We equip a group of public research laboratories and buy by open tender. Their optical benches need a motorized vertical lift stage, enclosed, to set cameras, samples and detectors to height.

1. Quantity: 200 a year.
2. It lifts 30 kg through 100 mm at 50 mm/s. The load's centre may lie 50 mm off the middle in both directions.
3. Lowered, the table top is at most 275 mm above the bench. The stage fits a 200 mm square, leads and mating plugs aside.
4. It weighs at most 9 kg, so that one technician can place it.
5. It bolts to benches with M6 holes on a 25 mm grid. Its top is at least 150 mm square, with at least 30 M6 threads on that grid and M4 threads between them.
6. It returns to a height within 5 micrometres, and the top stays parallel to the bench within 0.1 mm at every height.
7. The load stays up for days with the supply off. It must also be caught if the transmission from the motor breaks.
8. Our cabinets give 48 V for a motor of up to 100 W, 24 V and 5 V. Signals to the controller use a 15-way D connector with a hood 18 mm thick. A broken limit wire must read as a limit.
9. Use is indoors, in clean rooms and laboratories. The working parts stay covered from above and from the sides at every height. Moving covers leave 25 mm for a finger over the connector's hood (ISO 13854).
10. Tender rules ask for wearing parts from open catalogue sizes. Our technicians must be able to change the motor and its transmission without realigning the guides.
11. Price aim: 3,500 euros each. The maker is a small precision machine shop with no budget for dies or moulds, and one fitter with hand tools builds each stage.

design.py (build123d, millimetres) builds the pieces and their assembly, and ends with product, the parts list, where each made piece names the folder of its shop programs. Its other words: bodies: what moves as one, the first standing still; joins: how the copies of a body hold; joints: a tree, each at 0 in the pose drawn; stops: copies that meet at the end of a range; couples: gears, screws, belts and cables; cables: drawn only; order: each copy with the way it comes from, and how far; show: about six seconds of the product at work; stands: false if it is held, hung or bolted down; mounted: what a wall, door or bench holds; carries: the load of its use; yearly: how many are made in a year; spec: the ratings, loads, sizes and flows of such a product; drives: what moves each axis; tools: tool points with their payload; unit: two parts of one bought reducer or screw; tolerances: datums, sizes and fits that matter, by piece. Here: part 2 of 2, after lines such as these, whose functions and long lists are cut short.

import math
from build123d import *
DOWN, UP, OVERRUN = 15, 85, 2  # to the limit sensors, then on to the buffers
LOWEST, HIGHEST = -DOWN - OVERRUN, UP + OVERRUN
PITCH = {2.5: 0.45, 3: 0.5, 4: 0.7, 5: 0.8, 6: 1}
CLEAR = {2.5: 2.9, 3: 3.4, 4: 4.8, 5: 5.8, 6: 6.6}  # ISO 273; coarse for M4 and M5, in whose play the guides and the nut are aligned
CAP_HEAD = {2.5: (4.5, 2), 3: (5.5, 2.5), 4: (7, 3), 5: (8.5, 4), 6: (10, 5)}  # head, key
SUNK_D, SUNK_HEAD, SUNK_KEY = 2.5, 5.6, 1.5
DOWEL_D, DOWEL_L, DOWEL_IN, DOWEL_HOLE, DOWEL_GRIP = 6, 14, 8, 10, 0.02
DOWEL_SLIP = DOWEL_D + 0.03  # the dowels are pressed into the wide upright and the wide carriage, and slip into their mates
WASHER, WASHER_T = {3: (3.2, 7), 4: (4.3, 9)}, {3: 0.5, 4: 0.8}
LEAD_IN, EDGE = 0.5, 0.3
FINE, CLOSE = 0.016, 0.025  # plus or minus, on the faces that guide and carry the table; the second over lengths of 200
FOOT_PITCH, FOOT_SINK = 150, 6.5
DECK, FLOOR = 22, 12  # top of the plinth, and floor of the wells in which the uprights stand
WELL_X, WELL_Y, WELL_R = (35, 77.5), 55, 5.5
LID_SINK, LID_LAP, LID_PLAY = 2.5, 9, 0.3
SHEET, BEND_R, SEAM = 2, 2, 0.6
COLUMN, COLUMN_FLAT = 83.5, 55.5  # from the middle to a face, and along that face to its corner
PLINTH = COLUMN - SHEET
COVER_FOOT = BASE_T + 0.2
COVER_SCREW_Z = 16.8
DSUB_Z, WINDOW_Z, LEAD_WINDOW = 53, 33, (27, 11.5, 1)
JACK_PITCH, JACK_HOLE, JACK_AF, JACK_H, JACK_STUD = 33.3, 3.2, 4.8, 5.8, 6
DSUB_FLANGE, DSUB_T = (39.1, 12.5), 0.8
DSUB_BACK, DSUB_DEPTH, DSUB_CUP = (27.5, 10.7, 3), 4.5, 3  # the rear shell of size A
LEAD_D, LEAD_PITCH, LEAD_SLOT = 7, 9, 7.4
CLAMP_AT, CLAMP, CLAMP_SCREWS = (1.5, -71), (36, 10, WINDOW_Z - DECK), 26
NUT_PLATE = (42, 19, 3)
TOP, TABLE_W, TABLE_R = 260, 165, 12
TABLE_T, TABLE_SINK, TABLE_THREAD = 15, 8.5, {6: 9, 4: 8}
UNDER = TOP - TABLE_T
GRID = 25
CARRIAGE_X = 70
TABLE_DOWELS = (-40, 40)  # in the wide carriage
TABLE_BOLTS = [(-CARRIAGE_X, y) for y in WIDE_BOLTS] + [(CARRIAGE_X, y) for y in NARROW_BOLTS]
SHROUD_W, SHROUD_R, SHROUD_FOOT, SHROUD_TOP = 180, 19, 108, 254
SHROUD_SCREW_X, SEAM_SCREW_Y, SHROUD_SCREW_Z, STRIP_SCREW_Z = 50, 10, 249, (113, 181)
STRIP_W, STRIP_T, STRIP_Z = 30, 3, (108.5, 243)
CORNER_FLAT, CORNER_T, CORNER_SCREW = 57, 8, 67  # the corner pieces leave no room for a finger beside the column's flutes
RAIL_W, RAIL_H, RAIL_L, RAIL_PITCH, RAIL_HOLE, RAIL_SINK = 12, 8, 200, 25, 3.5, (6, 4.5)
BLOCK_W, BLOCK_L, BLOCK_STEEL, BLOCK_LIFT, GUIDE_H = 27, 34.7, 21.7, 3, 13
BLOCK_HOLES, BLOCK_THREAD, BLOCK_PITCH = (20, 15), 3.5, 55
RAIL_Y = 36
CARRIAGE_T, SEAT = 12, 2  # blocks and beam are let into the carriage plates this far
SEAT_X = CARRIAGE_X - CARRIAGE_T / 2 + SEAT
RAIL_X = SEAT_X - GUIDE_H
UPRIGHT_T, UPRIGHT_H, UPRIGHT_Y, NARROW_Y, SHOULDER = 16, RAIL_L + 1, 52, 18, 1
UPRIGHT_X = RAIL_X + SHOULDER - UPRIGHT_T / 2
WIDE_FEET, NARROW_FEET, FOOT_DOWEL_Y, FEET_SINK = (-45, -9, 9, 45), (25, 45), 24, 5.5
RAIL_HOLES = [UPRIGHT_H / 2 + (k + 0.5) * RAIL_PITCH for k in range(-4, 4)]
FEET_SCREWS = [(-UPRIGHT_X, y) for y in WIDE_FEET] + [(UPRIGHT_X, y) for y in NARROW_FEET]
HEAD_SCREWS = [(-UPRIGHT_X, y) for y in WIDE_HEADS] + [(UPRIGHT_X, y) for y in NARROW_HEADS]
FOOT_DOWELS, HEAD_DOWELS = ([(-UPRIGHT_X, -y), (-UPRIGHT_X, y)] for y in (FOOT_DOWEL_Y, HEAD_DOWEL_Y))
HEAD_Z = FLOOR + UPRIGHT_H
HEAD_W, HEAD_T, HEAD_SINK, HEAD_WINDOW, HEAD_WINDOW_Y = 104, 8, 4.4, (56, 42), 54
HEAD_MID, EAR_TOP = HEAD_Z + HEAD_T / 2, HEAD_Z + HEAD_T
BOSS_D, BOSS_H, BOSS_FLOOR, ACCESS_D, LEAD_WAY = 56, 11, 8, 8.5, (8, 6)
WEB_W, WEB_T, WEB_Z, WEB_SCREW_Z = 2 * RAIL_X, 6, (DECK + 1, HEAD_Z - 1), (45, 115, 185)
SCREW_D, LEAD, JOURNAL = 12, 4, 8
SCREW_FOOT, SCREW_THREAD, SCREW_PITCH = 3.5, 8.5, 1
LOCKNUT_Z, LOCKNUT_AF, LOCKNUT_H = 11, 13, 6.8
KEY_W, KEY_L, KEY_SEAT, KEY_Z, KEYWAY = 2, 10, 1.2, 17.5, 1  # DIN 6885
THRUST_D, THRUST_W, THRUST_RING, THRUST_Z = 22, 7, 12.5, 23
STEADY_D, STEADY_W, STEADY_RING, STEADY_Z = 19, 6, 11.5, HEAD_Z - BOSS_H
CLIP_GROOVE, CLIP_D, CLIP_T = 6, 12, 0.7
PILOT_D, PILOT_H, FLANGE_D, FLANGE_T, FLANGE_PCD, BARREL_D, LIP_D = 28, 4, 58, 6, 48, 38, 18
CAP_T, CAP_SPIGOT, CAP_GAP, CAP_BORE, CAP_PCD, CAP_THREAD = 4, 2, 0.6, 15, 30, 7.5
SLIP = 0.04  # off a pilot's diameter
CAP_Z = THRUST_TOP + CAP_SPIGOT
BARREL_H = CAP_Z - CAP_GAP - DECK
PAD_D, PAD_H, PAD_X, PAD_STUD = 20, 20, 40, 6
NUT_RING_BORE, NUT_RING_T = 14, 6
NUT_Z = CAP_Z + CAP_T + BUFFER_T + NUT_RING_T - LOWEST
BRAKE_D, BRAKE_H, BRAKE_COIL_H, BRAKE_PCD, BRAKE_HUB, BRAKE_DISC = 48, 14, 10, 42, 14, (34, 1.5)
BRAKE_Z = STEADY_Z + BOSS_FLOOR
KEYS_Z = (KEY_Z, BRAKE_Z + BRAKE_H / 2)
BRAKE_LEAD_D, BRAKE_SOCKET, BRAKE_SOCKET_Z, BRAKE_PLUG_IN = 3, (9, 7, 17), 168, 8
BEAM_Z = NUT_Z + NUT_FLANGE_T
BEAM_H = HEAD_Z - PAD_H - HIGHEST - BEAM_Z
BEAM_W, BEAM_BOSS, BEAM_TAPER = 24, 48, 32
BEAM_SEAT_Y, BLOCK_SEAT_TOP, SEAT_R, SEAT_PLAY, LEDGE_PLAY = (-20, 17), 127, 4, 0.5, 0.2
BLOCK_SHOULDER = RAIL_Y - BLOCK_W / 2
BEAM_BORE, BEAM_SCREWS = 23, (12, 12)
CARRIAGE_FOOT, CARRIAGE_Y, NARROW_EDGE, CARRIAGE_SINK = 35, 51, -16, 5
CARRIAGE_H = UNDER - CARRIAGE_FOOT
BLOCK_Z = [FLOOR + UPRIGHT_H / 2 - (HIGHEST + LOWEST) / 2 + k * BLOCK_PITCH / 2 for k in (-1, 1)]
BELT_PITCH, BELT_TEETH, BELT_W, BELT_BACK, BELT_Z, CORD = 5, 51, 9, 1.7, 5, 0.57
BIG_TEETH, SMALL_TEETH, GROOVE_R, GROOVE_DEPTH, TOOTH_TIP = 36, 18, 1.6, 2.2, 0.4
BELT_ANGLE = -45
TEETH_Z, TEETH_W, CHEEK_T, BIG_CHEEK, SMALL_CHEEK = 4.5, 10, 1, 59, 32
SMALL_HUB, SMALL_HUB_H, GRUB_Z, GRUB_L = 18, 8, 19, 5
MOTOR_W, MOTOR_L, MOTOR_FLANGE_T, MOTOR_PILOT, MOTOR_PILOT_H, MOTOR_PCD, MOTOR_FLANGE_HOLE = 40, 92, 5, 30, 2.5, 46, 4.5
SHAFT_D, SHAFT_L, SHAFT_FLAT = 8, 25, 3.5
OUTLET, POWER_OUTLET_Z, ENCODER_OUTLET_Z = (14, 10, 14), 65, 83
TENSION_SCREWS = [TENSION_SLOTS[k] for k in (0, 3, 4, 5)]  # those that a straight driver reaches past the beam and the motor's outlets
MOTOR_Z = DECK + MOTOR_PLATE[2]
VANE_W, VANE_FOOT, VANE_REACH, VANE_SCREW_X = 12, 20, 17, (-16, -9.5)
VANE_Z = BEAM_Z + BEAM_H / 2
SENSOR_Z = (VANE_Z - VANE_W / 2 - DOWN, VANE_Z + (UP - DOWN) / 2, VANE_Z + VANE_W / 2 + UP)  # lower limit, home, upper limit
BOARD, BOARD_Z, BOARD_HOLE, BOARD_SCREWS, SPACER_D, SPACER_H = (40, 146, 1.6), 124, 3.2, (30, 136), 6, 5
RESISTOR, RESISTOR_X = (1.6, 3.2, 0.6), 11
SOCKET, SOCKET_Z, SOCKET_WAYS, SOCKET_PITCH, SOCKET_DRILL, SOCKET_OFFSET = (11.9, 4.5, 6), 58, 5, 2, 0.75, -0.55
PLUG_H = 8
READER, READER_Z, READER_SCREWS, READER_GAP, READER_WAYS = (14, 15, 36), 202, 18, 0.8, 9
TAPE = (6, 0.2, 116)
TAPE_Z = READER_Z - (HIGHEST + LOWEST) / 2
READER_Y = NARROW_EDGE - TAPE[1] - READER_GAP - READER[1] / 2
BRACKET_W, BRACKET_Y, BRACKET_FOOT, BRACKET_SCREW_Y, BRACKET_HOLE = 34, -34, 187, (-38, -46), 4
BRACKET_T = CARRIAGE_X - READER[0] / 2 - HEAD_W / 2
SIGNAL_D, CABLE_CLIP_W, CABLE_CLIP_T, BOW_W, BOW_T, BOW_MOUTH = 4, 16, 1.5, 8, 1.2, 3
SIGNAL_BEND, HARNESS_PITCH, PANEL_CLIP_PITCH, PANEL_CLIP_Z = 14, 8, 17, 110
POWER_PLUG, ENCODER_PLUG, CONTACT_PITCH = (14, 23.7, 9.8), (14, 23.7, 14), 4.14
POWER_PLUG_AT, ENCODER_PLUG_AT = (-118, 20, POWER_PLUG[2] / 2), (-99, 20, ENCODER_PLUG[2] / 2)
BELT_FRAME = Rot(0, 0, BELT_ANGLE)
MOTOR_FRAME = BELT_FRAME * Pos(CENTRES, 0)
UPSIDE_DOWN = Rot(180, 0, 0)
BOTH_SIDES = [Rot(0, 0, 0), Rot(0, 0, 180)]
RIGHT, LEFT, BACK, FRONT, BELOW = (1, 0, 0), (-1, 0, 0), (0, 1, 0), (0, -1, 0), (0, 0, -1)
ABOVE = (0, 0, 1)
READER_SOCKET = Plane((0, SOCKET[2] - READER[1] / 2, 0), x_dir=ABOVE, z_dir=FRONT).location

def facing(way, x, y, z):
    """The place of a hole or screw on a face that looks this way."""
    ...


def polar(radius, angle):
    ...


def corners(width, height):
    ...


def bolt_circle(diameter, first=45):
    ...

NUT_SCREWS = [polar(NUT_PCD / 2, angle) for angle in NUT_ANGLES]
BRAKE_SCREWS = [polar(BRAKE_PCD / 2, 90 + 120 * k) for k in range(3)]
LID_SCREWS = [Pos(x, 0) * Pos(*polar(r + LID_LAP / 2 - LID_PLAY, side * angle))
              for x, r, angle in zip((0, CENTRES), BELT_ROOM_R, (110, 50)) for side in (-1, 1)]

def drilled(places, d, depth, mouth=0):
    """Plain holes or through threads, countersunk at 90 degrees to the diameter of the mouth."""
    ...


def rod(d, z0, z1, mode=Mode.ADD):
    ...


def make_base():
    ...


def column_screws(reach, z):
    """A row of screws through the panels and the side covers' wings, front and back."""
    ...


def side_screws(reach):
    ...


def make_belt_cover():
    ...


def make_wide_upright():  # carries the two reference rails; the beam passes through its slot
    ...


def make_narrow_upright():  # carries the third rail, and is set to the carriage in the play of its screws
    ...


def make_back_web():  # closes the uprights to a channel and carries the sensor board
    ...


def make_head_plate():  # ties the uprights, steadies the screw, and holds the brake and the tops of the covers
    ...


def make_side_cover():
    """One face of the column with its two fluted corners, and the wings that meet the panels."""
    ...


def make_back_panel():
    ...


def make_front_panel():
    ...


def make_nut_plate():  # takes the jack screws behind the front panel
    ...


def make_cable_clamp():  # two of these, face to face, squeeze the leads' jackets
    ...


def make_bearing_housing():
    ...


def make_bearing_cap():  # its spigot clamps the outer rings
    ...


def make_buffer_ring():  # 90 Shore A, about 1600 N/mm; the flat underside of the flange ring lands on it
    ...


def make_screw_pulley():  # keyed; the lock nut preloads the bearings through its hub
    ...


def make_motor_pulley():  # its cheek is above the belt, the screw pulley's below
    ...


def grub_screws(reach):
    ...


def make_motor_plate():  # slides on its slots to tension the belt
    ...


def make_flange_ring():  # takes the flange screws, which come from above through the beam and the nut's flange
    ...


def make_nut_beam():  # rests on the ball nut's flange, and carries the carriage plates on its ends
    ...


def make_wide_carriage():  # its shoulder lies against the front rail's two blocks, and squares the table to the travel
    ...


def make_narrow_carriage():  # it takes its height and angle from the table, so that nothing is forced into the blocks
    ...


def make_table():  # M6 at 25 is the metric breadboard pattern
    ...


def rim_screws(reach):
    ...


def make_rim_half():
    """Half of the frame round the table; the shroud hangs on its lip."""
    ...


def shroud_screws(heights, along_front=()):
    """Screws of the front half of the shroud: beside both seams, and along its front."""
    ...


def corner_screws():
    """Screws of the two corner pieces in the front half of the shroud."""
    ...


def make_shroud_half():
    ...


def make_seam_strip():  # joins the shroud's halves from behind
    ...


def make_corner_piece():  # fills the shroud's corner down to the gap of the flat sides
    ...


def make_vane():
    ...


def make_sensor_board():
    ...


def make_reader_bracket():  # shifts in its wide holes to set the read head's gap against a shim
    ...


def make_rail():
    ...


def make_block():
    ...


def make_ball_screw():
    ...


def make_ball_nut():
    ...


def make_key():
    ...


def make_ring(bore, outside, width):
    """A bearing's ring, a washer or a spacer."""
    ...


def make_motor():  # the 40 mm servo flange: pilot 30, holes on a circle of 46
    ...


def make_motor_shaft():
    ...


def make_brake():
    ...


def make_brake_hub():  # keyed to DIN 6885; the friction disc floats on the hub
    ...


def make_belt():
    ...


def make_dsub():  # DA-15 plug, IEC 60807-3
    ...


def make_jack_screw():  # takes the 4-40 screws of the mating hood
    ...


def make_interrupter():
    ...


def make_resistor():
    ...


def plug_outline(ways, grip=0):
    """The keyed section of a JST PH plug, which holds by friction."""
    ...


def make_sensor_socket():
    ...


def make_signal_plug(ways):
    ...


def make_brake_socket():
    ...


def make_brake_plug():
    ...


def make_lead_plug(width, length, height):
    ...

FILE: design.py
def make_reader():
    with BuildPart() as reader:
        Box(*READER)
        chamfer(reader.edges().filter_by(Axis.X).group_by(Axis.Y)[0], 2)
        drilled([facing(RIGHT, READER[0] / 2, 0, k * READER_SCREWS / 2) for k in (-1, 1)], CLEAR[3], READER[0])
        extrude(READER_SOCKET * Pos(0, 0, 1.5) * plug_outline(READER_WAYS), SOCKET[2], dir=FRONT, mode=Mode.SUBTRACT)
    return reader.part


def make_cable_clip():
    with BuildPart() as clip:
        with BuildSketch(Plane.XZ), Locations((0, CABLE_CLIP_T + SIGNAL_D / 2)):
            Circle(SIGNAL_D / 2 + BOW_T)
            Circle(SIGNAL_D / 2, mode=Mode.SUBTRACT)
            Rectangle(BOW_MOUTH, SIGNAL_D, align=(Align.CENTER, Align.MIN), mode=Mode.SUBTRACT)
        extrude(amount=BOW_W / 2, both=True)
        with BuildSketch():
            RectangleRounded(CABLE_CLIP_W, CABLE_CLIP_W, 2)
        extrude(amount=BOW_T)
    return clip.part


def make_tape():
    with BuildPart() as tape:
        Box(*TAPE)
    return tape.part


# Standard parts

def hex_socket(key, top, depth):
    with BuildSketch(Plane.XY.offset(top), mode=Mode.PRIVATE) as socket:
        RegularPolygon(key / 2, 6, major_radius=False)
    extrude(socket.sketch, -depth, mode=Mode.SUBTRACT)


def make_cap_screw(d, length):
    head, key = CAP_HEAD[d]
    with BuildPart() as screw:
        rod(d, -length, 0)
        rod(head, 0, d)
        ends = screw.edges().group_by(Axis.Z)
        chamfer(ends[0] + ends[-1], d / 10)
        hex_socket(key, d, 0.55 * d)
    return screw.part


def make_sunk_screw(length):
    with BuildPart() as screw:
        rod(SUNK_D, -length, 0)
        Cone(SUNK_D / 2, SUNK_HEAD / 2, (SUNK_HEAD - SUNK_D) / 2, align=(Align.CENTER, Align.CENTER, Align.MAX))
        hex_socket(SUNK_KEY, 0, 1.1)
    return screw.part


def make_grub_screw():
    with BuildPart() as screw:
        rod(4, -GRUB_L, 0)
        chamfer(screw.edges().group_by(Axis.Z)[0], LEAD_IN)
        hex_socket(2, 0, 2)
    return screw.part


def make_nut(d, across, height):
    with BuildPart() as nut:
        with BuildSketch():
            RegularPolygon(across / 2, 6, major_radius=False)
            Circle(d / 2, mode=Mode.SUBTRACT)
        extrude(amount=height)
    return nut.part


def make_dowel():
    with BuildPart() as dowel:
        rod(DOWEL_D, 0, DOWEL_L)
        chamfer(dowel.edges().filter_by(GeomType.CIRCLE), LEAD_IN)
    return dowel.part


def make_clip():
    with BuildPart() as clip:
        with BuildSketch():
            Circle(CLIP_D / 2)
            Circle(CLIP_GROOVE / 2, mode=Mode.SUBTRACT)
            Rectangle(CLIP_D, 0.85 * CLIP_GROOVE, align=(Align.MIN, Align.CENTER), mode=Mode.SUBTRACT)
        extrude(amount=CLIP_T)
    return clip.part


def make_pad():
    with BuildPart() as pad:
        rod(PAD_D, -PAD_H, 0)
        fillet(pad.edges().group_by(Axis.Z)[0], 1)
        rod(PAD_STUD, 0, HEAD_T)
    return pad.part


# Where the pieces lie
ON_SIDE, ON_FRONT = Plane.YZ.location, Plane.XZ.location
HALF_TURN = BOTH_SIDES[1]
GUIDES = [HALF_TURN * Pos(RAIL_X, -RAIL_Y), HALF_TURN * Pos(RAIL_X, RAIL_Y), Pos(RAIL_X, RAIL_Y)]
BLOCKS = [guide * Pos(0, 0, z) * ON_SIDE for guide in GUIDES for z in BLOCK_Z]
BOARD_FRAME = Pos(0, UPRIGHT_Y - SPACER_H, BOARD_Z) * ON_FRONT
SOCKET_FRAME = BOARD_FRAME * Pos(0, SOCKET_Z - BOARD_Z) * UPSIDE_DOWN
BRAKE_SOCKET_FRAME = Pos(-UPRIGHT_X, -UPRIGHT_Y - BRAKE_SOCKET[1] / 2, BRAKE_SOCKET_Z)
DSUB_FRAME = Pos(0, -COLUMN, DSUB_Z) * ON_FRONT
READER_FRAME = Pos(CARRIAGE_X, READER_Y, READER_Z)
CABLE_CLIPS = [Plane(at, x_dir=across, z_dir=out).location for at, across, out in (  # two on the wide upright, one under the head plate, three on the front panel
    *[((UPRIGHT_T / 2 - UPRIGHT_X, y, 40), ABOVE, RIGHT) for y in (0, -30)], ((40, -66, HEAD_Z), FRONT, BELOW),
    *[((k * PANEL_CLIP_PITCH, -PLINTH, PANEL_CLIP_Z), RIGHT, BACK) for k in (-1, 0, 1)])]

if __name__ == "__main__":
    side_cover, rim_half, shroud_half, seam_strip, cable_clamp = make_side_cover(), make_rim_half(), make_shroud_half(), make_seam_strip(), make_cable_clamp()
    rail, block, interrupter, jack_screw = make_rail(), make_block(), make_interrupter(), make_jack_screw()
    thrust_inner, thrust_outer = make_ring(JOURNAL, THRUST_RING, THRUST_W), make_ring(THRUST_RING + 0.1, THRUST_D, THRUST_W)
    small_washer, washer = (make_ring(*WASHER[d], WASHER_T[d]) for d in (3, 4))
    spacer, cable_clip = make_ring(BOARD_HOLE, SPACER_D, SPACER_H), make_cable_clip()
    corner_piece, resistor = make_corner_piece(), make_resistor()
    dowel, pad, grub_screw, key = make_dowel(), make_pad(), make_grub_screw(), make_key()
    m3x8, m3x12, m3x16, m3x20 = (make_cap_screw(3, length) for length in (8, 12, 16, 20))
    m4x12, m4x16, m4x30, m4x35 = (make_cap_screw(4, length) for length in (12, 16, 30, 35))
    m2_5x16, m5x16, m6x16 = (make_cap_screw(d, 16) for d in (2.5, 5, 6))
    sunk5, sunk6, sunk10 = (make_sunk_screw(length) for length in (5, 6, 10))

    assembly = Compound(children=[
        Location() * make_base(),  # Base-1
        BELT_FRAME * Pos(0, 0, LID_SINK - SHEET) * make_belt_cover(),  # Belt cover-1
        HALF_TURN * Pos(UPRIGHT_X, 0, FLOOR) * make_wide_upright(),  # Wide upright-1
        Pos(UPRIGHT_X, 0, FLOOR) * make_narrow_upright(),  # Narrow upright-1
        Pos(0, UPRIGHT_Y, WEB_Z[0]) * make_back_web(),  # Back web-1
        Pos(0, 0, HEAD_Z) * make_head_plate(),  # Head plate-1
        *[side * Pos(0, 0, COVER_FOOT) * side_cover for side in BOTH_SIDES],  # Side cover
        Pos(0, -PLINTH, COVER_FOOT) * ON_FRONT * make_front_panel(),  # Front panel-1
        HALF_TURN * Pos(0, -PLINTH, COVER_FOOT) * ON_FRONT * make_back_panel(),  # Back panel-1
        *[Pos(*CLAMP_AT, WINDOW_Z) * turn * cable_clamp for turn in (UPSIDE_DOWN, Location())],  # Cable clamp

        Pos(0, 0, DECK) * make_bearing_housing(),  # Bearing housing-1
        Pos(0, 0, CAP_Z) * make_bearing_cap(),  # Bearing cap-1
        Pos(0, 0, CAP_Z + CAP_T) * make_buffer_ring(),  # Buffer ring-1
        *[Pos(k * PAD_X, 0, HEAD_Z) * pad for k in (-1, 1)],  # Buffer pad
        *[Pos(0, 0, THRUST_Z + k * THRUST_W) * thrust_inner for k in range(2)],  # Thrust bearing inner
        *[Pos(0, 0, THRUST_Z + k * THRUST_W) * thrust_outer for k in range(2)],  # Thrust bearing outer
        Pos(0, 0, STEADY_Z) * make_ring(JOURNAL, STEADY_RING, STEADY_W),  # Top bearing inner-1
        Pos(0, 0, STEADY_Z) * make_ring(STEADY_RING + 0.1, STEADY_D, STEADY_W),  # Top bearing outer-1
        Pos(0, 0, STEADY_Z + STEADY_W) * make_clip(),  # Clip-1
        Location() * make_ball_screw(),  # Ball screw-1
        Pos(0, 0, NUT_Z) * make_ball_nut(),  # Ball nut-1
        Pos(0, 0, NUT_Z - NUT_RING_T) * make_flange_ring(),  # Flange ring-1
        *[Pos(JOURNAL / 2 - KEY_SEAT, 0, z) * key for z in KEYS_Z],  # Key
        Pos(0, 0, BRAKE_Z) * make_brake(),  # Brake-1
        Pos(0, 0, BRAKE_Z) * make_brake_hub(),  # Brake hub-1
        Pos(0, 0, TEETH_Z) * make_screw_pulley(),  # Screw pulley-1
        Pos(0, 0, LOCKNUT_Z - LOCKNUT_H) * make_nut(JOURNAL, LOCKNUT_AF, LOCKNUT_H),  # Bearing nut, thread lock-1
        BELT_FRAME * Pos(0, 0, BELT_Z) * make_belt(),  # Belt-1
        MOTOR_FRAME * Pos(0, 0, TEETH_Z) * make_motor_pulley(),  # Motor pulley-1
        *[MOTOR_FRAME * Pos(0, 0, TEETH_Z) * place * grub_screw for place in grub_screws(SHAFT_FLAT + GRUB_L)],  # Set screw, thread lock
        MOTOR_FRAME * Pos(0, 0, DECK) * make_motor_plate(),  # Motor plate-1
        MOTOR_FRAME * Pos(0, 0, MOTOR_Z) * make_motor(),  # Servo motor-1
        MOTOR_FRAME * Pos(0, 0, MOTOR_Z) * make_motor_shaft(),  # Servo rotor-1

        *[guide * Pos(0, 0, FLOOR + UPRIGHT_H / 2) * ON_SIDE * rail for guide in GUIDES],  # Guide rail
        *[place * block for place in BLOCKS],  # Guide block
        Pos(0, 0, BEAM_Z) * make_nut_beam(),  # Nut beam-1
        HALF_TURN * Pos(CARRIAGE_X, 0, CARRIAGE_FOOT) * make_wide_carriage(),  # Wide carriage-1
        Pos(CARRIAGE_X, 0, CARRIAGE_FOOT) * make_narrow_carriage(),  # Narrow carriage-1
        Pos(0, 0, UNDER) * make_table(),  # Table-1
        *[side * Pos(0, 0, UNDER) * rim_half for side in BOTH_SIDES],  # Rim half
        *[side * Pos(0, 0, SHROUD_FOOT) * shroud_half for side in BOTH_SIDES],  # Shroud half
        *[side * Pos(SHROUD_W / 2 - SHEET - STRIP_T, 0, STRIP_Z[0]) * ON_SIDE * seam_strip for side in BOTH_SIDES],  # Seam strip
        *[Rot(0, 0, 90 * k) * Pos(0, 0, STRIP_SCREW_Z[0] - CORNER_T / 2) * corner_piece for k in range(4)],  # Corner piece

        Pos(0, BEAM_BOSS / 2, VANE_Z) * make_vane(),  # Vane-1
        BOARD_FRAME * make_sensor_board(),  # Sensor board-1
        *[BOARD_FRAME * Pos(0, z - BOARD_Z, BOARD[2]) * interrupter for z in SENSOR_Z],  # Photo interrupter
        *[BOARD_FRAME * Pos(RESISTOR_X, z - BOARD_Z, BOARD[2]) * resistor for z in SENSOR_Z],  # Resistor
        *[BOARD_FRAME * Pos(x, y, -SPACER_H) * spacer for x, y in corners(*BOARD_SCREWS)],  # Spacer
        SOCKET_FRAME * make_sensor_socket(),  # Sensor socket-1
        SOCKET_FRAME * make_signal_plug(SOCKET_WAYS),  # Sensor plug-1
        Pos(HEAD_W / 2, BRACKET_Y, BRACKET_FOOT) * ON_SIDE * make_reader_bracket(),  # Reader bracket-1
        READER_FRAME * make_reader(),  # Encoder read head-1
        READER_FRAME * READER_SOCKET * make_signal_plug(READER_WAYS),  # Reader plug-1
        Pos(CARRIAGE_X, NARROW_EDGE - TAPE[1] / 2, TAPE_Z) * make_tape(),  # Scale tape-1
        BRAKE_SOCKET_FRAME * make_brake_socket(),  # Brake socket-1
        BRAKE_SOCKET_FRAME * make_brake_plug(),  # Brake plug-1
        DSUB_FRAME * make_dsub(),  # Signal connector-1
        *[DSUB_FRAME * Pos(k * JACK_PITCH / 2, 0, DSUB_T) * Rot(0, 0, 30) * jack_screw for k in (-1, 1)],  # Jack screw
        DSUB_FRAME * Pos(0, 0, -SHEET - NUT_PLATE[2]) * make_nut_plate(),  # Nut plate-1
        *[place * cable_clip for place in CABLE_CLIPS],  # Cable clip
        Pos(POWER_PLUG_AT) * make_lead_plug(*POWER_PLUG),  # Power plug-1
        Pos(ENCODER_PLUG_AT) * make_lead_plug(*ENCODER_PLUG),  # Feedback plug-1

        *[Pos(x, y, FLOOR + DOWEL_IN - DOWEL_L) * dowel for x, y in FOOT_DOWELS],  # Dowel
        *[Pos(x, y, HEAD_Z - DOWEL_IN) * dowel for x, y in HEAD_DOWELS],  # Dowel
        *[Pos(-CARRIAGE_X, y, UNDER - DOWEL_IN) * dowel for y in TABLE_DOWELS],  # Dowel
        *[facing(BELOW, x, y, FEET_SINK) * m5x16 for x, y in FEET_SCREWS],  # Upright screw
        *[Pos(x, y, HEAD_Z + HEAD_T - HEAD_SINK) * m4x12 for x, y in HEAD_SCREWS],  # Head screw
        *[facing(BACK, k * UPRIGHT_X, UPRIGHT_Y + WEB_T, z) * m4x12 for k in (-1, 1) for z in WEB_SCREW_Z],  # Web screw
        *[guide * facing(RIGHT, RAIL_H - RAIL_SINK[1], 0, FLOOR + z) * m3x8 for guide in GUIDES for z in RAIL_HOLES],  # Rail screw
        *[place * Pos(x, y, GUIDE_H + CARRIAGE_T - SEAT - CARRIAGE_SINK) * m3x8 for place in BLOCKS for x, y in corners(*BLOCK_HOLES)],  # Block screw
        *[side * facing(LEFT, -CARRIAGE_X - CARRIAGE_T / 2 + CARRIAGE_SINK, y, VANE_Z + z) * m4x12 for side in BOTH_SIDES for y, z in corners(*BEAM_SCREWS)],  # Beam screw
        *[Pos(x, y, BEAM_Z + BEAM_H) * m4x35 for x, y in NUT_SCREWS],  # Flange screw
        *[Pos(x, y, BRAKE_Z + BRAKE_COIL_H) * m2_5x16 for x, y in BRAKE_SCREWS],  # Brake screw
        *[Pos(x, y, DECK + FLANGE_T) * m4x12 for x, y in bolt_circle(FLANGE_PCD, 0)],  # Housing screw
        *[Pos(x, y, CAP_Z + CAP_T) * sunk10 for x, y in bolt_circle(CAP_PCD)],  # Cap screw
        *[MOTOR_FRAME * Pos(x, y, MOTOR_Z + MOTOR_FLANGE_T) * m4x12 for x, y in bolt_circle(MOTOR_PCD)],  # Motor screw
        *[MOTOR_FRAME * Pos(x, y, MOTOR_Z) * washer for x, y in TENSION_SCREWS],  # Washer
        *[MOTOR_FRAME * Pos(x, y, MOTOR_Z + WASHER_T[4]) * m4x16 for x, y in TENSION_SCREWS],  # Tension screw
        *[BELT_FRAME * place * Pos(0, 0, LID_SINK - SHEET) * UPSIDE_DOWN * sunk6 for place in LID_SCREWS],  # Belt cover screw
        *[Pos(*CLAMP_AT) * Pos(k * CLAMP_SCREWS / 2, 0, WINDOW_Z + CLAMP[2]) * washer for k in (-1, 1)],  # Washer
        *[Pos(*CLAMP_AT) * Pos(k * CLAMP_SCREWS / 2, 0, WINDOW_Z + CLAMP[2] + WASHER_T[4]) * m4x30 for k in (-1, 1)],  # Clamp screw
        *[facing(BACK, x, BEAM_BOSS / 2 + SHEET, VANE_Z) * m3x8 for x in VANE_SCREW_X],  # Vane screw
        *[BOARD_FRAME * Pos(x, y, BOARD[2]) * m3x12 for x, y in corners(*BOARD_SCREWS)],  # Board screw
        *[facing(RIGHT, HEAD_W / 2 + BRACKET_T, y, HEAD_MID) * small_washer for y in BRACKET_SCREW_Y],  # Bracket washer
        *[facing(RIGHT, HEAD_W / 2 + BRACKET_T + WASHER_T[3], y, HEAD_MID) * m3x16 for y in BRACKET_SCREW_Y],  # Bracket screw
        *[facing(RIGHT, CARRIAGE_X + READER[0] / 2, READER_Y, READER_Z + k * READER_SCREWS / 2) * m3x20 for k in (-1, 1)],  # Reader screw
        *[place * sunk6 for place in column_screws(COLUMN, COVER_SCREW_Z) + column_screws(COLUMN, HEAD_MID) + side_screws(COLUMN)],  # Cover screw
        *[Pos(x, y, TOP - TABLE_SINK) * m6x16 for x, y in TABLE_BOLTS],  # Table screw
        *[side * Pos(0, 0, UNDER) * place * sunk10 for side in BOTH_SIDES for place in rim_screws(SHROUD_W / 2 - SHEET)],  # Rim screw
        *[side * Pos(0, 0, SHROUD_FOOT) * place * sunk6 for side in BOTH_SIDES for place in shroud_screws([SHROUD_SCREW_Z], [SHROUD_SCREW_Z])],  # Shroud screw
        *[side * Pos(0, 0, SHROUD_FOOT) * place * sunk5 for side in BOTH_SIDES for place in shroud_screws(STRIP_SCREW_Z)],  # Strip screw
        *[side * Pos(0, 0, SHROUD_FOOT) * place * sunk6 for side in BOTH_SIDES for place in corner_screws()],  # Corner screw
    ])


def copies(name, *numbers):
    return [f"{name}-{n}" for n in numbers]


def series(name, last, first=1):
    return copies(name, *range(first, last + 1))


def put(names, way, travel):
    return {"put": [names] if isinstance(names, str) else names, "from": list(way), "travel": travel}


def made(folder, material="aluminium 6061-T6", finish="#38383a anodised aluminium"):
    return {"folder": folder, "material": material, "finish": finish}


def standard(name):
    return {"bought": name, "finish": "blackened steel"}


def fit(x, y, z, d):
    return {"at": [x, y, z], "d": d, "size": "H7", "position": 0.03}


def faces(*points, band=FINE):
    """Finish-milled faces that hold their place from the datums over their whole extent."""
    return [{"at": list(point), "place": band, "ra": 0.8} for point in points]


def upright_tolerances(sides, more=()):
    face, middle = UPRIGHT_T / 2 - SHOULDER, UPRIGHT_H / 2
    seats = [(face, k * RAIL_Y, middle) for k in sides]
    shoulders = [(face + SHOULDER / 2, k * (RAIL_Y - RAIL_W / 2), middle) for k in sides]
    return {"general": "ISO 2768-mK", "datums": [(0, RAIL_Y, 0), seats[-1], shoulders[-1]],
            "features": [*faces(*seats, *shoulders), *faces((0, RAIL_Y, UPRIGHT_H), band=CLOSE), *more]}


def carriage_tolerances(sides, more=(), ledge_play=0):
    face, ledge, top = SEAT_X - CARRIAGE_X, BEAM_Z + BEAM_H - CARRIAGE_FOOT, (0, BEAM_W / 2, CARRIAGE_H)
    seats = [(face, k * RAIL_Y, BLOCK_Z[0] - CARRIAGE_FOOT) for k in sides]
    return {"general": "ISO 2768-mK", "datums": [seats[-1], top],
            "features": [*faces(*seats, top, (face, 0, ledge - BEAM_H / 2), (face - SEAT / 2, 0, ledge + ledge_play), band=CLOSE), *more]}


def spot(place):
    return [round(v, 2) for v in place.position]


def clipped(*clips):
    """The points at which a cable enters and leaves each of these clips."""
    return [(spot(clip * Pos(0, k * BOW_W / 2, CABLE_CLIP_T + SIGNAL_D / 2)), [round(v) for v in clip.y_axis.direction]) for clip in clips for k in (-1, 1)]


def to_connector(k):
    """The left (-1), middle or right branch of the harness, through its clip on the front panel to the solder cups."""
    x = k * HARNESS_PITCH
    return [*clipped(CABLE_CLIPS[4 + k]), ((x, CUP_Y + SIGNAL_BEND, DSUB_Z + SIGNAL_BEND), BELOW), ((x, CUP_Y, DSUB_Z), FRONT)]


def cable(d, *points):
    """A cable on the fixed link; a point is a place, or a place and a direction."""
    return {"d": d, "finish": "black rubber", "through": [["frame", *map(list, p)] if len(p) == 2 else ["frame", list(p)] for p in points]}


SHEET_ALLOY = "aluminium 5052-H32"
MOTOR = "AC servo motor, 40 mm frame, 100 W, 48 V, 0.32 N m, 3000 rpm, with 17-bit encoder, shaft 8 x 25 with two flats"
BRAKE = "spring-applied holding brake 0.6 N m, 48 x 14, 24 V 5 W, with varistor and keyed hub, bore 8"
BALL_SCREW = "ball screw SFU1204, 12 x 4, C5, preloaded flange nut, ends machined"
GUIDE = "linear ball guide MGN12C, rail 200 with two blocks"
THRUST = "angular contact ball bearing 708A, 8 x 22 x 7, matched back to back"
OUTLET_Y = -(MOTOR_W + OUTLET[1]) / 2
POWER_X, FEEDBACK_X = (CLAMP_AT[0] + k * LEAD_PITCH / 2 for k in (1, -1))
CLAMP_IN, CLAMP_OUT = (CLAMP_AT[1] + k * CLAMP[1] / 2 for k in (1, -1))
CUP_Y = -COLUMN + DSUB_DEPTH + DSUB_CUP

product = {
    "name": "Motorized precision vertical lift stage",
    "yearly": 200,
    "pieces": {
        "Base": made("base"),
        "Belt cover": made("belt_cover", SHEET_ALLOY),
        "Wide upright": made("wide_upright"),
        "Narrow upright": made("narrow_upright"),
        "Back web": made("back_web"),
        "Head plate": made("head_plate"),
        "Side cover": made("side_cover", SHEET_ALLOY),
        "Front panel": made("front_panel", SHEET_ALLOY),
        "Back panel": made("back_panel", SHEET_ALLOY),
        "Nut plate": made("nut_plate", SHEET_ALLOY),
        "Cable clamp": made("cable_clamp", "acetal (POM)", "black plastic"),
        "Bearing housing": made("bearing_housing"),
        "Bearing cap": made("bearing_cap"),
        "Buffer ring": made("buffer_ring", "rubber NBR", "black rubber"),
        "Screw pulley": made("screw_pulley", finish="aluminium"),
        "Motor pulley": made("motor_pulley", finish="aluminium"),
        "Motor plate": made("motor_plate"),
        "Flange ring": made("flange_ring", "stainless steel 304", "stainless steel"),
        "Nut beam": made("nut_beam"),
        "Wide carriage": made("wide_carriage"),
        "Narrow carriage": made("narrow_carriage"),
        "Table": made("table"),
        "Rim half": made("rim_half"),
        "Shroud half": made("shroud_half", SHEET_ALLOY),
        "Seam strip": made("seam_strip", SHEET_ALLOY),
        "Corner piece": made("corner_piece"),
        "Vane": made("vane", SHEET_ALLOY),
        "Sensor board": made("sensor_board", "FR4", "green plastic"),
        "Reader bracket": made("reader_bracket"),

        "Servo motor": {"bought": MOTOR, "finish": "black paint", "grams": 440},
        "Servo rotor": {"bought": MOTOR, "finish": "steel", "grams": 31},
        "Brake": {"bought": BRAKE, "finish": "zinc steel", "grams": 115},
        "Brake hub": {"bought": BRAKE, "finish": "steel", "grams": 15},
        "Ball screw": {"bought": BALL_SCREW, "finish": "steel", "grams": 160,
                       "threads": [{"male": True, "d": JOURNAL, "pitch": SCREW_PITCH, "from": [0, 0, SCREW_FOOT], "to": [0, 0, SCREW_FOOT + SCREW_THREAD]}]},
        "Ball nut": {"bought": BALL_SCREW, "finish": "steel", "grams": 115},
        "Guide rail": {"bought": GUIDE, "finish": "steel", "grams": 130},
        "Guide block": {"bought": GUIDE, "finish": "steel", "grams": 34,
                        "threads": [{"male": False, "d": 3, "pitch": PITCH[3], "from": [x, y, GUIDE_H], "to": [x, y, GUIDE_H - BLOCK_THREAD]} for x, y in corners(*BLOCK_HOLES)]},
        "Thrust bearing inner": {"bought": THRUST, "finish": "steel", "grams": 4},
        "Thrust bearing outer": {"bought": THRUST, "finish": "steel", "grams": 8},
        "Top bearing inner": {"bought": "BEARING 698"},
        "Top bearing outer": {"bought": "BEARING 698"},
        "Belt": {"bought": f"toothed belt HTD {BELT_TEETH * BELT_PITCH}-{BELT_PITCH}M-{BELT_W}", "material": "rubber CR", "finish": "black rubber", "grams": 8},
        "Key": {"bought": "parallel key DIN 6885 A 2 x 2 x 10", "material": "steel C45", "finish": "steel", "grams": 0.3},
        "Encoder read head": {"bought": "optical linear encoder read head, 1 um, RS-422, 5 V 0.6 W", "finish": "grey paint", "grams": 12},
        "Scale tape": {"bought": "self-adhesive steel scale tape, 20 um lines, 6 x 116", "finish": "gold", "grams": 1},
        "Photo interrupter": {"bought": "slotted photo interrupter ITR9608-F", "finish": "black plastic", "grams": 0.7},
        "Resistor": {"bought": "chip resistor 1206, 220 ohm, 0.25 W", "finish": "black plastic", "grams": 0.01},
        "Sensor socket": {"bought": "connector JST B5B-PH-K, 5 pins, 2 A", "finish": "white plastic", "grams": 0.3},
        "Sensor plug": {"bought": "plug JST PHR-5, 2 A", "finish": "white plastic", "grams": 0.3},
        "Reader plug": {"bought": "plug JST PHR-9, 2 A", "finish": "white plastic", "grams": 0.5},
        "Brake socket": {"bought": "keyed 2-pin connector, Molex Micro-Fit 43020, 5 A", "finish": "black plastic", "grams": 0.8},
        "Brake plug": {"bought": "keyed 2-pin plug, Molex Micro-Fit 43025, 5 A", "finish": "black plastic", "grams": 0.6},
        "Signal connector": {"bought": "D-sub connector DA-15, male, solder cups, 5 A", "finish": "zinc steel", "grams": 9},
        "Power plug": {"bought": "keyed 6-pin plug, Mini-Universal MATE-N-LOK, 9 A", "finish": "black plastic", "grams": 6},
        "Feedback plug": {"bought": "keyed 9-pin plug, Mini-Universal MATE-N-LOK", "finish": "black plastic", "grams": 7},
        "Jack screw": {"bought": "D-sub jack screw, 4-40 inside, M3 x 6 stud", "finish": "zinc steel", "grams": 1,
                       "threads": [{"male": True, "d": 3, "pitch": PITCH[3], "from": [0, 0, 0], "to": [0, 0, -JACK_STUD]}]},
        "Cable clip": {"bought": "self-adhesive nylon cable clip 16 x 16, for 4 mm cable", "finish": "white plastic", "grams": 0.5},
        "Spacer": {"bought": "spacer 6 x 3.2 x 5", "material": "brass C360", "finish": "brass", "grams": 0.9},
        "Buffer pad": {"bought": "polyurethane rubber buffer 20 x 20, 90 Shore A, with steel stud M6 x 8", "finish": "black rubber", "grams": 13,
                       "threads": [{"male": True, "d": PAD_STUD, "pitch": PITCH[PAD_STUD], "from": [0, 0, 0], "to": [0, 0, HEAD_T]}]},

        "Clip": {"bought": "DIN6799 6"},
        "Dowel": {"bought": "ISO2338 6x14"},
        "Washer": {"bought": "ISO7089 M4"},
        "Bracket washer": {"bought": "ISO7089 M3"},
        "Bearing nut, thread lock": standard("ISO4032 M8x1"),  # with the fine pitch it is sold as ISO 8673
        "Set screw, thread lock": standard("ISO4026 M4x5"),
        # All screws but those of the covers get thread lock, of a wicking grade after tightening where they set an alignment; the clamp's get only 0.3 N m, the cap's 0.5
        **{f"{use} screw": standard(name) for name, uses in {
            "ISO10642 M2.5x5": ["Strip"],
            "ISO10642 M2.5x6": ["Cover", "Belt cover", "Shroud", "Corner"],
            "ISO10642 M2.5x10": ["Cap", "Rim"],
            "ISO4762 M2.5x16": ["Brake"],
            "ISO4762 M3x8": ["Rail", "Block", "Vane"],
            "ISO4762 M3x12": ["Board"],
            "ISO4762 M3x16": ["Bracket"],
            "ISO4762 M3x20": ["Reader"],
            "ISO4762 M4x12": ["Head", "Web", "Beam", "Housing", "Motor"],
            "ISO4762 M4x16": ["Tension"],
            "ISO4762 M4x30": ["Clamp"],
            "ISO4762 M4x35": ["Flange"],
            "ISO4762 M5x16": ["Upright"],
            "ISO4762 M6x16": ["Table"],
        }.items() for use in uses},
    },
    "bodies": {
        "frame": ["Base-1"],
        "table": ["Table-1", "Wide carriage-1", "Narrow carriage-1", "Nut beam-1", "Ball nut-1", "Flange ring-1", "Vane-1", "Scale tape-1", *series("Dowel", 6, 5),
                  *series("Guide block", 6), *series("Rim half", 2), *series("Shroud half", 2), *series("Seam strip", 2),
                  *series("Block screw", 24), *series("Beam screw", 8), *series("Flange screw", 6), *series("Vane screw", 2),
                  *series("Table screw", 6), *series("Rim screw", 8), *series("Shroud screw", 8), *series("Strip screw", 8),
                  *series("Corner piece", 4), *series("Corner screw", 8)],
        "spindle": ["Ball screw-1", "Screw pulley-1", "Brake hub-1", "Bearing nut, thread lock-1", "Top bearing inner-1", "Clip-1",
                    *series("Key", 2), *series("Thrust bearing inner", 2)],
        "rotor": ["Servo rotor-1", "Motor pulley-1", *series("Set screw, thread lock", 2)],
    },

    "joins": [
        *[[pin, "Wide upright-1", "press"] for pin in series("Dowel", 4)],
        *[[pin, "Wide carriage-1", "press"] for pin in series("Dowel", 6, 5)],
        *[[part, "Sensor board-1", "solder"] for part in (*series("Photo interrupter", 3), *series("Resistor", 3), "Sensor socket-1")],
        ["Buffer ring-1", "Bearing cap-1", "glue"],  # contact adhesive between the cap's screws; it peels off when the bearings are changed
        # Tape and clips stick by their own adhesive backing, and the brake's socket by a pad of foam tape
        ["Scale tape-1", "Narrow carriage-1", "glue"],
        ["Brake socket-1", "Wide upright-1", "glue"],
        *[[clip, piece, "glue"] for clip, piece in zip(series("Cable clip", 6), 2 * ["Wide upright-1"] + ["Head plate-1"] + 3 * ["Front panel-1"])],
        # The plugs hold by friction ramps and pull out by hand
        ["Sensor plug-1", "Sensor socket-1", "press"],
        ["Reader plug-1", "Encoder read head-1", "press"],
        ["Brake plug-1", "Brake socket-1", "press"],
    ],
    "joints": [
        {"name": "lift", "type": "slide", "on": "frame", "moves": "table", "at": [0, 0, NUT_Z], "axis": ABOVE, "range": [LOWEST, HIGHEST]},
        {"name": "spindle", "type": "hinge", "on": "frame", "moves": "spindle", "at": [0, 0, THRUST_Z + THRUST_W], "axis": ABOVE},
        {"name": "rotor", "type": "hinge", "on": "frame", "moves": "rotor", "at": list((MOTOR_FRAME * Pos(0, 0, MOTOR_Z)).position), "axis": ABOVE},
    ],
    "couples": [
        {"follows": "spindle", "drive": "lift", "ratio": -360 / LEAD, "between": ["Ball screw-1", "Ball nut-1"], "unit": True},
        {"follows": "rotor", "drive": "spindle", "ratio": BIG_TEETH / SMALL_TEETH, "between": ["Motor pulley-1", "Screw pulley-1"], "belt": "Belt-1"},
    ],
    "stops": [
        {"joint": "lift", "at": LOWEST, "between": ["Flange ring-1", "Buffer ring-1"]},
        {"joint": "lift", "at": HIGHEST, "between": ["Nut beam-1", "Buffer pad-1"]},  # the beam meets both pads
    ],
    # 0.32 N m (0.95 peak) through 2:1 and a lead of 4, at 70% for belt, preloaded nut and bearings; 50 mm/s is 1500 rpm
    # Payload and carriage turn the screw with 0.21 N m at most; the brake holds 0.6 there, with or without the belt
    "drives": [{"joint": "lift", "by": ["Servo motor-1", "Servo rotor-1"], "rated": 700, "peak": 2000, "speed": 50, "brake": True}],
    "tools": [{"on": "Table-1", "at": [0, 0, TOP], "payload_kg": 30}],
    "carries": [{"on": ["Table-1"], "newtons": 300}],
    # The amplifier, the controller and the stop button, which cuts the amplifier and drops the brake, are in a cabinet.
    # The controller also drops the brake when scale and motor encoder differ by 0.2, as they do if the belt fails.
    # 48 V, 3 A (9 A peak) from the amplifier: motor U, V, W and earth, by the power lead (first cable).
    # 5 V, 0.1 A from the amplifier's feedback input: motor encoder, by the feedback lead (second cable).
    # 5 V, 0.2 A from the controller, DA-15 pins 1 and 2: sensor board (third cable) and read head (fourth cable).
    #   Open collectors for lower limit, home and upper limit on pins 3 to 5, which conduct while their beam is clear;
    #   the read head's pairs A, B and Z on pins 9 to 14, screen on 15.
    # 24 V, 0.2 A from the amplifier's brake output, DA-15 pins 7 and 8: brake, by the fifth cable and its own lead (sixth cable).
    "cables": [
        cable(LEAD_D, (spot(MOTOR_FRAME * Pos(-OUTLET[0] / 2, OUTLET_Y, MOTOR_Z + POWER_OUTLET_Z)), (-1, 1, 0)), ((0, -37, 66), BELOW),
              ((POWER_X, CLAMP_IN, WINDOW_Z), FRONT), ((POWER_X, CLAMP_OUT, WINDOW_Z), FRONT), ((-5, -103, 32), (-0.6, -0.8, 0)),
              ((-35, -117, 30), (-1, 0, -0.05)), ((-66, -105, 28), (-0.8, 0.6, -0.07)), ((-96, -69, 24), (-0.5, 0.85, -0.1)),
              ((-113, -25, 14), (-0.25, 0.95, -0.25)), (POWER_PLUG_AT, BACK)),
        cable(LEAD_D, (spot(MOTOR_FRAME * Pos(-OUTLET[0] / 2, OUTLET_Y, MOTOR_Z + ENCODER_OUTLET_Z)), (-1, 1, 0)), ((-9, -37, 70), BELOW),
              ((FEEDBACK_X, CLAMP_IN, WINDOW_Z), FRONT), ((FEEDBACK_X, CLAMP_OUT, WINDOW_Z), FRONT),
              ((-14, -97, 32), (-0.75, -0.65, 0)), ((-39, -106, 30), (-1, 0, -0.05)), ((-62, -98, 28), (-0.8, 0.6, -0.1)),
              ((-83, -74, 24), (-0.5, 0.85, -0.13)), ((-96, -30, 14), (-0.15, 0.95, -0.25)), (ENCODER_PLUG_AT, BACK)),
        cable(SIGNAL_D, (spot(SOCKET_FRAME * Pos(0, 0, PLUG_H)), BACK), ((0, 68, 45), BELOW), ((-2, 55, 32), (-0.2, -1, 0)),
              ((-20, 29, 37), (-0.7, -0.7, 0.1)), *clipped(*CABLE_CLIPS[:2]),
              ((-31, -52, 60), ABOVE), ((-27, -52, 132), ABOVE), ((-13.5, -65, 151), (1, -1, 0)), *to_connector(0)),  # this loop lets the panel stand 90 off
        cable(SIGNAL_D, (spot(READER_FRAME * READER_SOCKET * Pos(0, 0, PLUG_H)), FRONT), ((CARRIAGE_X, -42, READER_Z), FRONT), *clipped(CABLE_CLIPS[2]),
              ((12, -66, 183), BELOW), *to_connector(1)),
        cable(SIGNAL_D, (spot(BRAKE_SOCKET_FRAME * Pos(0, 0, -PLUG_H)), BELOW), *to_connector(-1)),
        cable(BRAKE_LEAD_D, ((0, -BRAKE_D / 2, HEAD_MID), FRONT), ((0, -34, HEAD_MID), FRONT), ((-22, -57, 204), (-1, -0.2, -0.4)),
              (spot(BRAKE_SOCKET_FRAME * Pos(0, 0, BRAKE_SOCKET[2])), BELOW)),
    ],
    "order": [
        {"put": ["Base-1"]},
        {"group": "wide guide", "steps": [
            {"put": ["Wide upright-1"]},
            put(series("Dowel", 2), BELOW, 15),
            put(series("Dowel", 4, 3), ABOVE, 15),
            put(series("Cable clip", 2), RIGHT, 10),
            put(series("Guide rail", 2), LEFT, 15),
            put(series("Rail screw", 16), LEFT, 20),
            put(copies("Guide block", 1, 3), ABOVE, 190),  # the blocks come on their rails, and are slid aside for the screws
            put(copies("Guide block", 2, 4), ABOVE, 135)]},
        put("@wide guide", ABOVE, 30),
        put(series("Upright screw", 4), BELOW, 30),
        {"group": "narrow guide", "steps": [
            {"put": ["Narrow upright-1"]},
            put("Guide rail-3", RIGHT, 15),
            put(series("Rail screw", 24, 17), RIGHT, 20),
            put("Guide block-5", ABOVE, 190),
            put("Guide block-6", ABOVE, 135)]},
        put("@narrow guide", ABOVE, 215),
        put(series("Upright screw", 6, 5), BELOW, 30),
        {"group": "thrust unit", "steps": [
            {"put": ["Bearing housing-1"]},
            put(["Thrust bearing inner-1", "Thrust bearing outer-1"], ABOVE, 25),
            put(["Thrust bearing inner-2", "Thrust bearing outer-2"], ABOVE, 25),
            put("Bearing cap-1", ABOVE, 10),
            put(series("Cap screw", 4), ABOVE, 15),
            put("Buffer ring-1", ABOVE, 10)]},
        put("@thrust unit", ABOVE, 215),
        put(series("Housing screw", 4), ABOVE, 215),
        {"group": "screw unit", "steps": [
            {"put": ["Ball screw-1", "Ball nut-1"]},
            put("Nut beam-1", ABOVE, 150),
            put("Flange ring-1", BELOW, 80),
            put(copies("Flange screw", 2, 5), ABOVE, 165),  # finger-tight, to hold the ring
            put("Vane-1", BACK, 10),
            put(series("Vane screw", 2), BACK, 35),
            put(["Top bearing inner-1", "Top bearing outer-1"], ABOVE, 30),
            put("Clip-1", LEFT, 20),
            put("Key-2", RIGHT, 10)]},
        put("@screw unit", ABOVE, 225),
        {"put": ["Key-1"], "path": [[2, 0, 0], [0, 0, -30]]},
        {"group": "motor unit", "steps": [
            {"put": ["Servo motor-1", "Servo rotor-1"]},
            put("Motor plate-1", BELOW, 35),
            put(series("Motor screw", 4), ABOVE, 125),
            put("Motor pulley-1", BELOW, 30),
            put("Set screw, thread lock-1", (*polar(1, BELT_ANGLE), 0), 45),
            put("Set screw, thread lock-2", (*polar(1, BELT_ANGLE + 90), 0), 45)]},
        {"put": ["@motor unit"], "path": [[0, 0, 18], [60, -60, 0]]},
        put("Belt-1", BELOW, 20),
        put("Screw pulley-1", BELOW, 30),
        put("Bearing nut, thread lock-1", BELOW, 15),
        # The motor is drawn outward with 68 N and clamped: 35 N in each run of the belt keep both taut under the peak pull of 66 N
        put(series("Washer", 4), ABOVE, 215),
        put(series("Tension screw", 4), ABOVE, 215),
        put("Belt cover-1", BELOW, 10),
        put(series("Belt cover screw", 4), BELOW, 15),
        put("Cable clamp-1", FRONT, 25),
        put("Cable clamp-2", ABOVE, 215),
        put(series("Washer", 6, 5), ABOVE, 215),
        put(series("Clamp screw", 2), ABOVE, 215),
        {"group": "head", "steps": [{"put": ["Head plate-1"]}, put([*series("Buffer pad", 2), "Cable clip-3"], BELOW, 25)]},
        put("@head", ABOVE, 40),
        put(series("Head screw", 4), ABOVE, 25),
        {"group": "sensors", "steps": [
            {"put": ["Sensor board-1"]},
            put([*series("Photo interrupter", 3), *series("Resistor", 3)], FRONT, 10),
            put(["Sensor socket-1", *series("Spacer", 4)], BACK, 10),
            put("Back web-1", BACK, 10),
            put(series("Board screw", 4), FRONT, 30)]},
        put("@sensors", BACK, 60),
        put(series("Web screw", 6), BACK, 45),
        {"group": "wide plate", "steps": [{"put": ["Wide carriage-1"]}, put(series("Dowel", 6, 5), ABOVE, 15)]},
        put("@wide plate", LEFT, 30),
        put([*series("Block screw", 16), *series("Beam screw", 4)], LEFT, 35),  # with the plate's shoulder pressed to its blocks
        # The carriage is run to the top, where the nut has centred itself; all six flange screws are tightened through the head plate
        put(copies("Flange screw", 1, 3, 4, 6), ABOVE, 190),
        put("Narrow carriage-1", RIGHT, 30),
        put([*series("Block screw", 24, 17), *series("Beam screw", 8, 5)], RIGHT, 35),  # only snug as yet
        # A run from end to end sets the narrow upright, whose screws are then tightened from below, behind and above
        put(["Brake-1", "Brake hub-1"], ABOVE, 50),
        put(series("Brake screw", 3), ABOVE, 55),
        put("Brake socket-1", FRONT, 40),
        put("Scale tape-1", FRONT, 75),
        put("Reader bracket-1", ABOVE, 100),
        put(series("Bracket washer", 2), RIGHT, 45),
        put(series("Bracket screw", 2), RIGHT, 45),
        put("Encoder read head-1", RIGHT, 30),
        put(series("Reader screw", 2), RIGHT, 35),
        put("Table-1", ABOVE, 15),
        put(series("Table screw", 6), ABOVE, 30),
        # The table has drawn the narrow carriage square, and its side screws are tightened last. Table to base: parallel within 0.05
        # The harness is soldered to the DA-15 on the bench; its three plugs pass through both cut-outs, and clips relieve the cups
        {"group": "front", "steps": [
            {"put": ["Front panel-1"]},
            put("Signal connector-1", FRONT, 15),
            put(["Nut plate-1", *series("Cable clip", 6, 4)], BACK, 15),
            put(series("Jack screw", 2), FRONT, 20)]},
        # The sensor cable is laid in its clips while the panel stands off; the plugs go in through the open back and sides
        put("@front", FRONT, 20),
        put(copies("Cover screw", 1, 2, 9, 10), FRONT, 20),
        put("Sensor plug-1", BACK, 45),
        {"put": ["Reader plug-1"], "path": [[0, -12, 0], [40, 0, 0]]},
        {"put": ["Brake plug-1"], "path": [[0, 0, -12], [-55, 0, 0]]},
        put("Side cover-1", RIGHT, 50),
        put("Side cover-2", LEFT, 50),
        put("Back panel-1", BACK, 10),
        put(copies("Cover screw", 3, 4, 11, 12), FRONT, 20),
        put([*series("Cover screw", 8, 5), *series("Cover screw", 16, 13)], BACK, 20),
        put(series("Cover screw", 18, 17), RIGHT, 20),
        put(series("Cover screw", 20, 19), LEFT, 20),
        put("Rim half-1", RIGHT, 95),
        put(series("Rim screw", 4), RIGHT, 20),
        put("Rim half-2", LEFT, 95),
        put(series("Rim screw", 8, 5), LEFT, 20),
        {"group": "front shroud", "steps": [
            {"put": ["Shroud half-1"]},
            put(series("Seam strip", 2), BACK, 25),
            put(copies("Strip screw", 1, 2), LEFT, 15),
            put(copies("Strip screw", 3, 4), RIGHT, 15)]},
        put("@front shroud", FRONT, 115),
        put(copies("Shroud screw", 3, 4), FRONT, 15),
        put("Shroud half-2", BACK, 100),
        put(copies("Shroud screw", 7, 8), BACK, 15),
        put([*copies("Shroud screw", 1, 6), *copies("Strip screw", 7, 8)], LEFT, 15),
        put([*copies("Shroud screw", 2, 5), *copies("Strip screw", 5, 6)], RIGHT, 15),
        *[{"put": [f"Corner piece-{n}"], "path": [[0, 0, -15], [40 * i, 40 * j, 0]]}  # each from its own corner, under the shroud's foot and up
          for n, (i, j) in enumerate([(1, 1), (-1, 1), (-1, -1), (1, -1)], 1)],
        put(copies("Corner screw", 1, 7), LEFT, 15),
        put(copies("Corner screw", 3, 5), RIGHT, 15),
        put(copies("Corner screw", 2, 4), FRONT, 15),
        put(copies("Corner screw", 6, 8), BACK, 15),
        put(["Power plug-1", "Feedback plug-1"], ABOVE, 20),  # they come on the motor's leads
    ],
    "show": [
        {"move": {"lift": -DOWN}, "seconds": 0.7},
        {"move": {"lift": UP}, "seconds": 3},
        {"move": {"lift": 0}, "seconds": 2.6},
    ],
    # A piece's rail or block seats and their shoulders come from one set-up, and are inspected flat and parallel within 0.01;
    # feet and top edges are square to them within 0.01 in 100, and the table's and the beam's two faces parallel within 0.02
    "tolerances": {
        "Base": {"general": "ISO 2768-mK", "datums": [[0, WELL_Y, DECK], [PILOT_D / 2, 0, DECK - 2]],
                 "features": [fit(0, 0, DECK - 2, PILOT_D), *[fit(x, y, FLOOR - 2, DOWEL_SLIP) for x, y in FOOT_DOWELS],
                              *faces(*[(k * UPRIGHT_X, RAIL_Y, FLOOR) for k in (-1, 1)], (0, WELL_Y, 0))]},
        "Wide upright": upright_tolerances((-1, 1), [fit(0, y, z, DOWEL_D - DOWEL_GRIP) for z, pins in ((2, FOOT_DOWELS), (UPRIGHT_H - 2, HEAD_DOWELS)) for _, y in pins]),
        "Narrow upright": upright_tolerances((1,)),
        "Wide carriage": carriage_tolerances((-1, 1), [*faces((SEAT / 2 - CARRIAGE_T / 2, BLOCK_SHOULDER, BLOCK_PITCH / 2), band=CLOSE),
                                                       *[fit(0, y, CARRIAGE_H - 2, DOWEL_D - DOWEL_GRIP) for y in TABLE_DOWELS]]),
        "Narrow carriage": carriage_tolerances((1,), ledge_play=LEDGE_PLAY),
        "Nut beam": {"general": "ISO 2768-mK", "datums": [[BEAM_TAPER, 0, 0], [-SEAT_X, 0, BEAM_H / 2]],
                     "features": faces((BEAM_TAPER, 0, BEAM_H), *[(k * SEAT_X, 0, BEAM_H / 2) for k in (-1, 1)])},
        "Table": {"general": "ISO 2768-mK", "datums": [[0, 0, 0], [DOWEL_SLIP / 2 - CARRIAGE_X, TABLE_DOWELS[0], 2]],
                  "features": [*faces((GRID / 2, 0, TABLE_T)), *[fit(-CARRIAGE_X, y, 2, DOWEL_SLIP) for y in TABLE_DOWELS]]},
        "Head plate": {"general": "ISO 2768-mK", "datums": [[UPRIGHT_X, RAIL_Y, 0], [STEADY_D / 2, 0, BOSS_FLOOR / 2 - BOSS_H]],
                       "features": [fit(0, 0, BOSS_FLOOR / 2 - BOSS_H, STEADY_D), fit(0, 0, 0, BRAKE_D), *[fit(x, y, HEAD_T / 2, DOWEL_SLIP) for x, y in HEAD_DOWELS]]},
        "Bearing housing": {"general": "ISO 2768-mK", "datums": [[BARREL_D / 2, 0, 0], [(PILOT_D - SLIP) / 2, 0, -PILOT_H / 2]],
                            "features": [fit(0, 0, BARREL_H / 2, THRUST_D)]},
    },
    "stands": False,  # it is bolted to an optical table
    "mounted": ["Base-1"],
    "spec": {
        "grams": 8400,
        "size": [None, None, TOP],
        "volts": 48,
        "watts": 100,
        "mates": [["Table-1", "M6"], ["Table-1", "M4"], ["Base-1", f"holes {FOOT_PITCH}"]],
        "loads": [{"on": "Table-1", "newtons": 300, "way": BELOW, "at": [2 * GRID, -2 * GRID, TOP]}],
    },
}
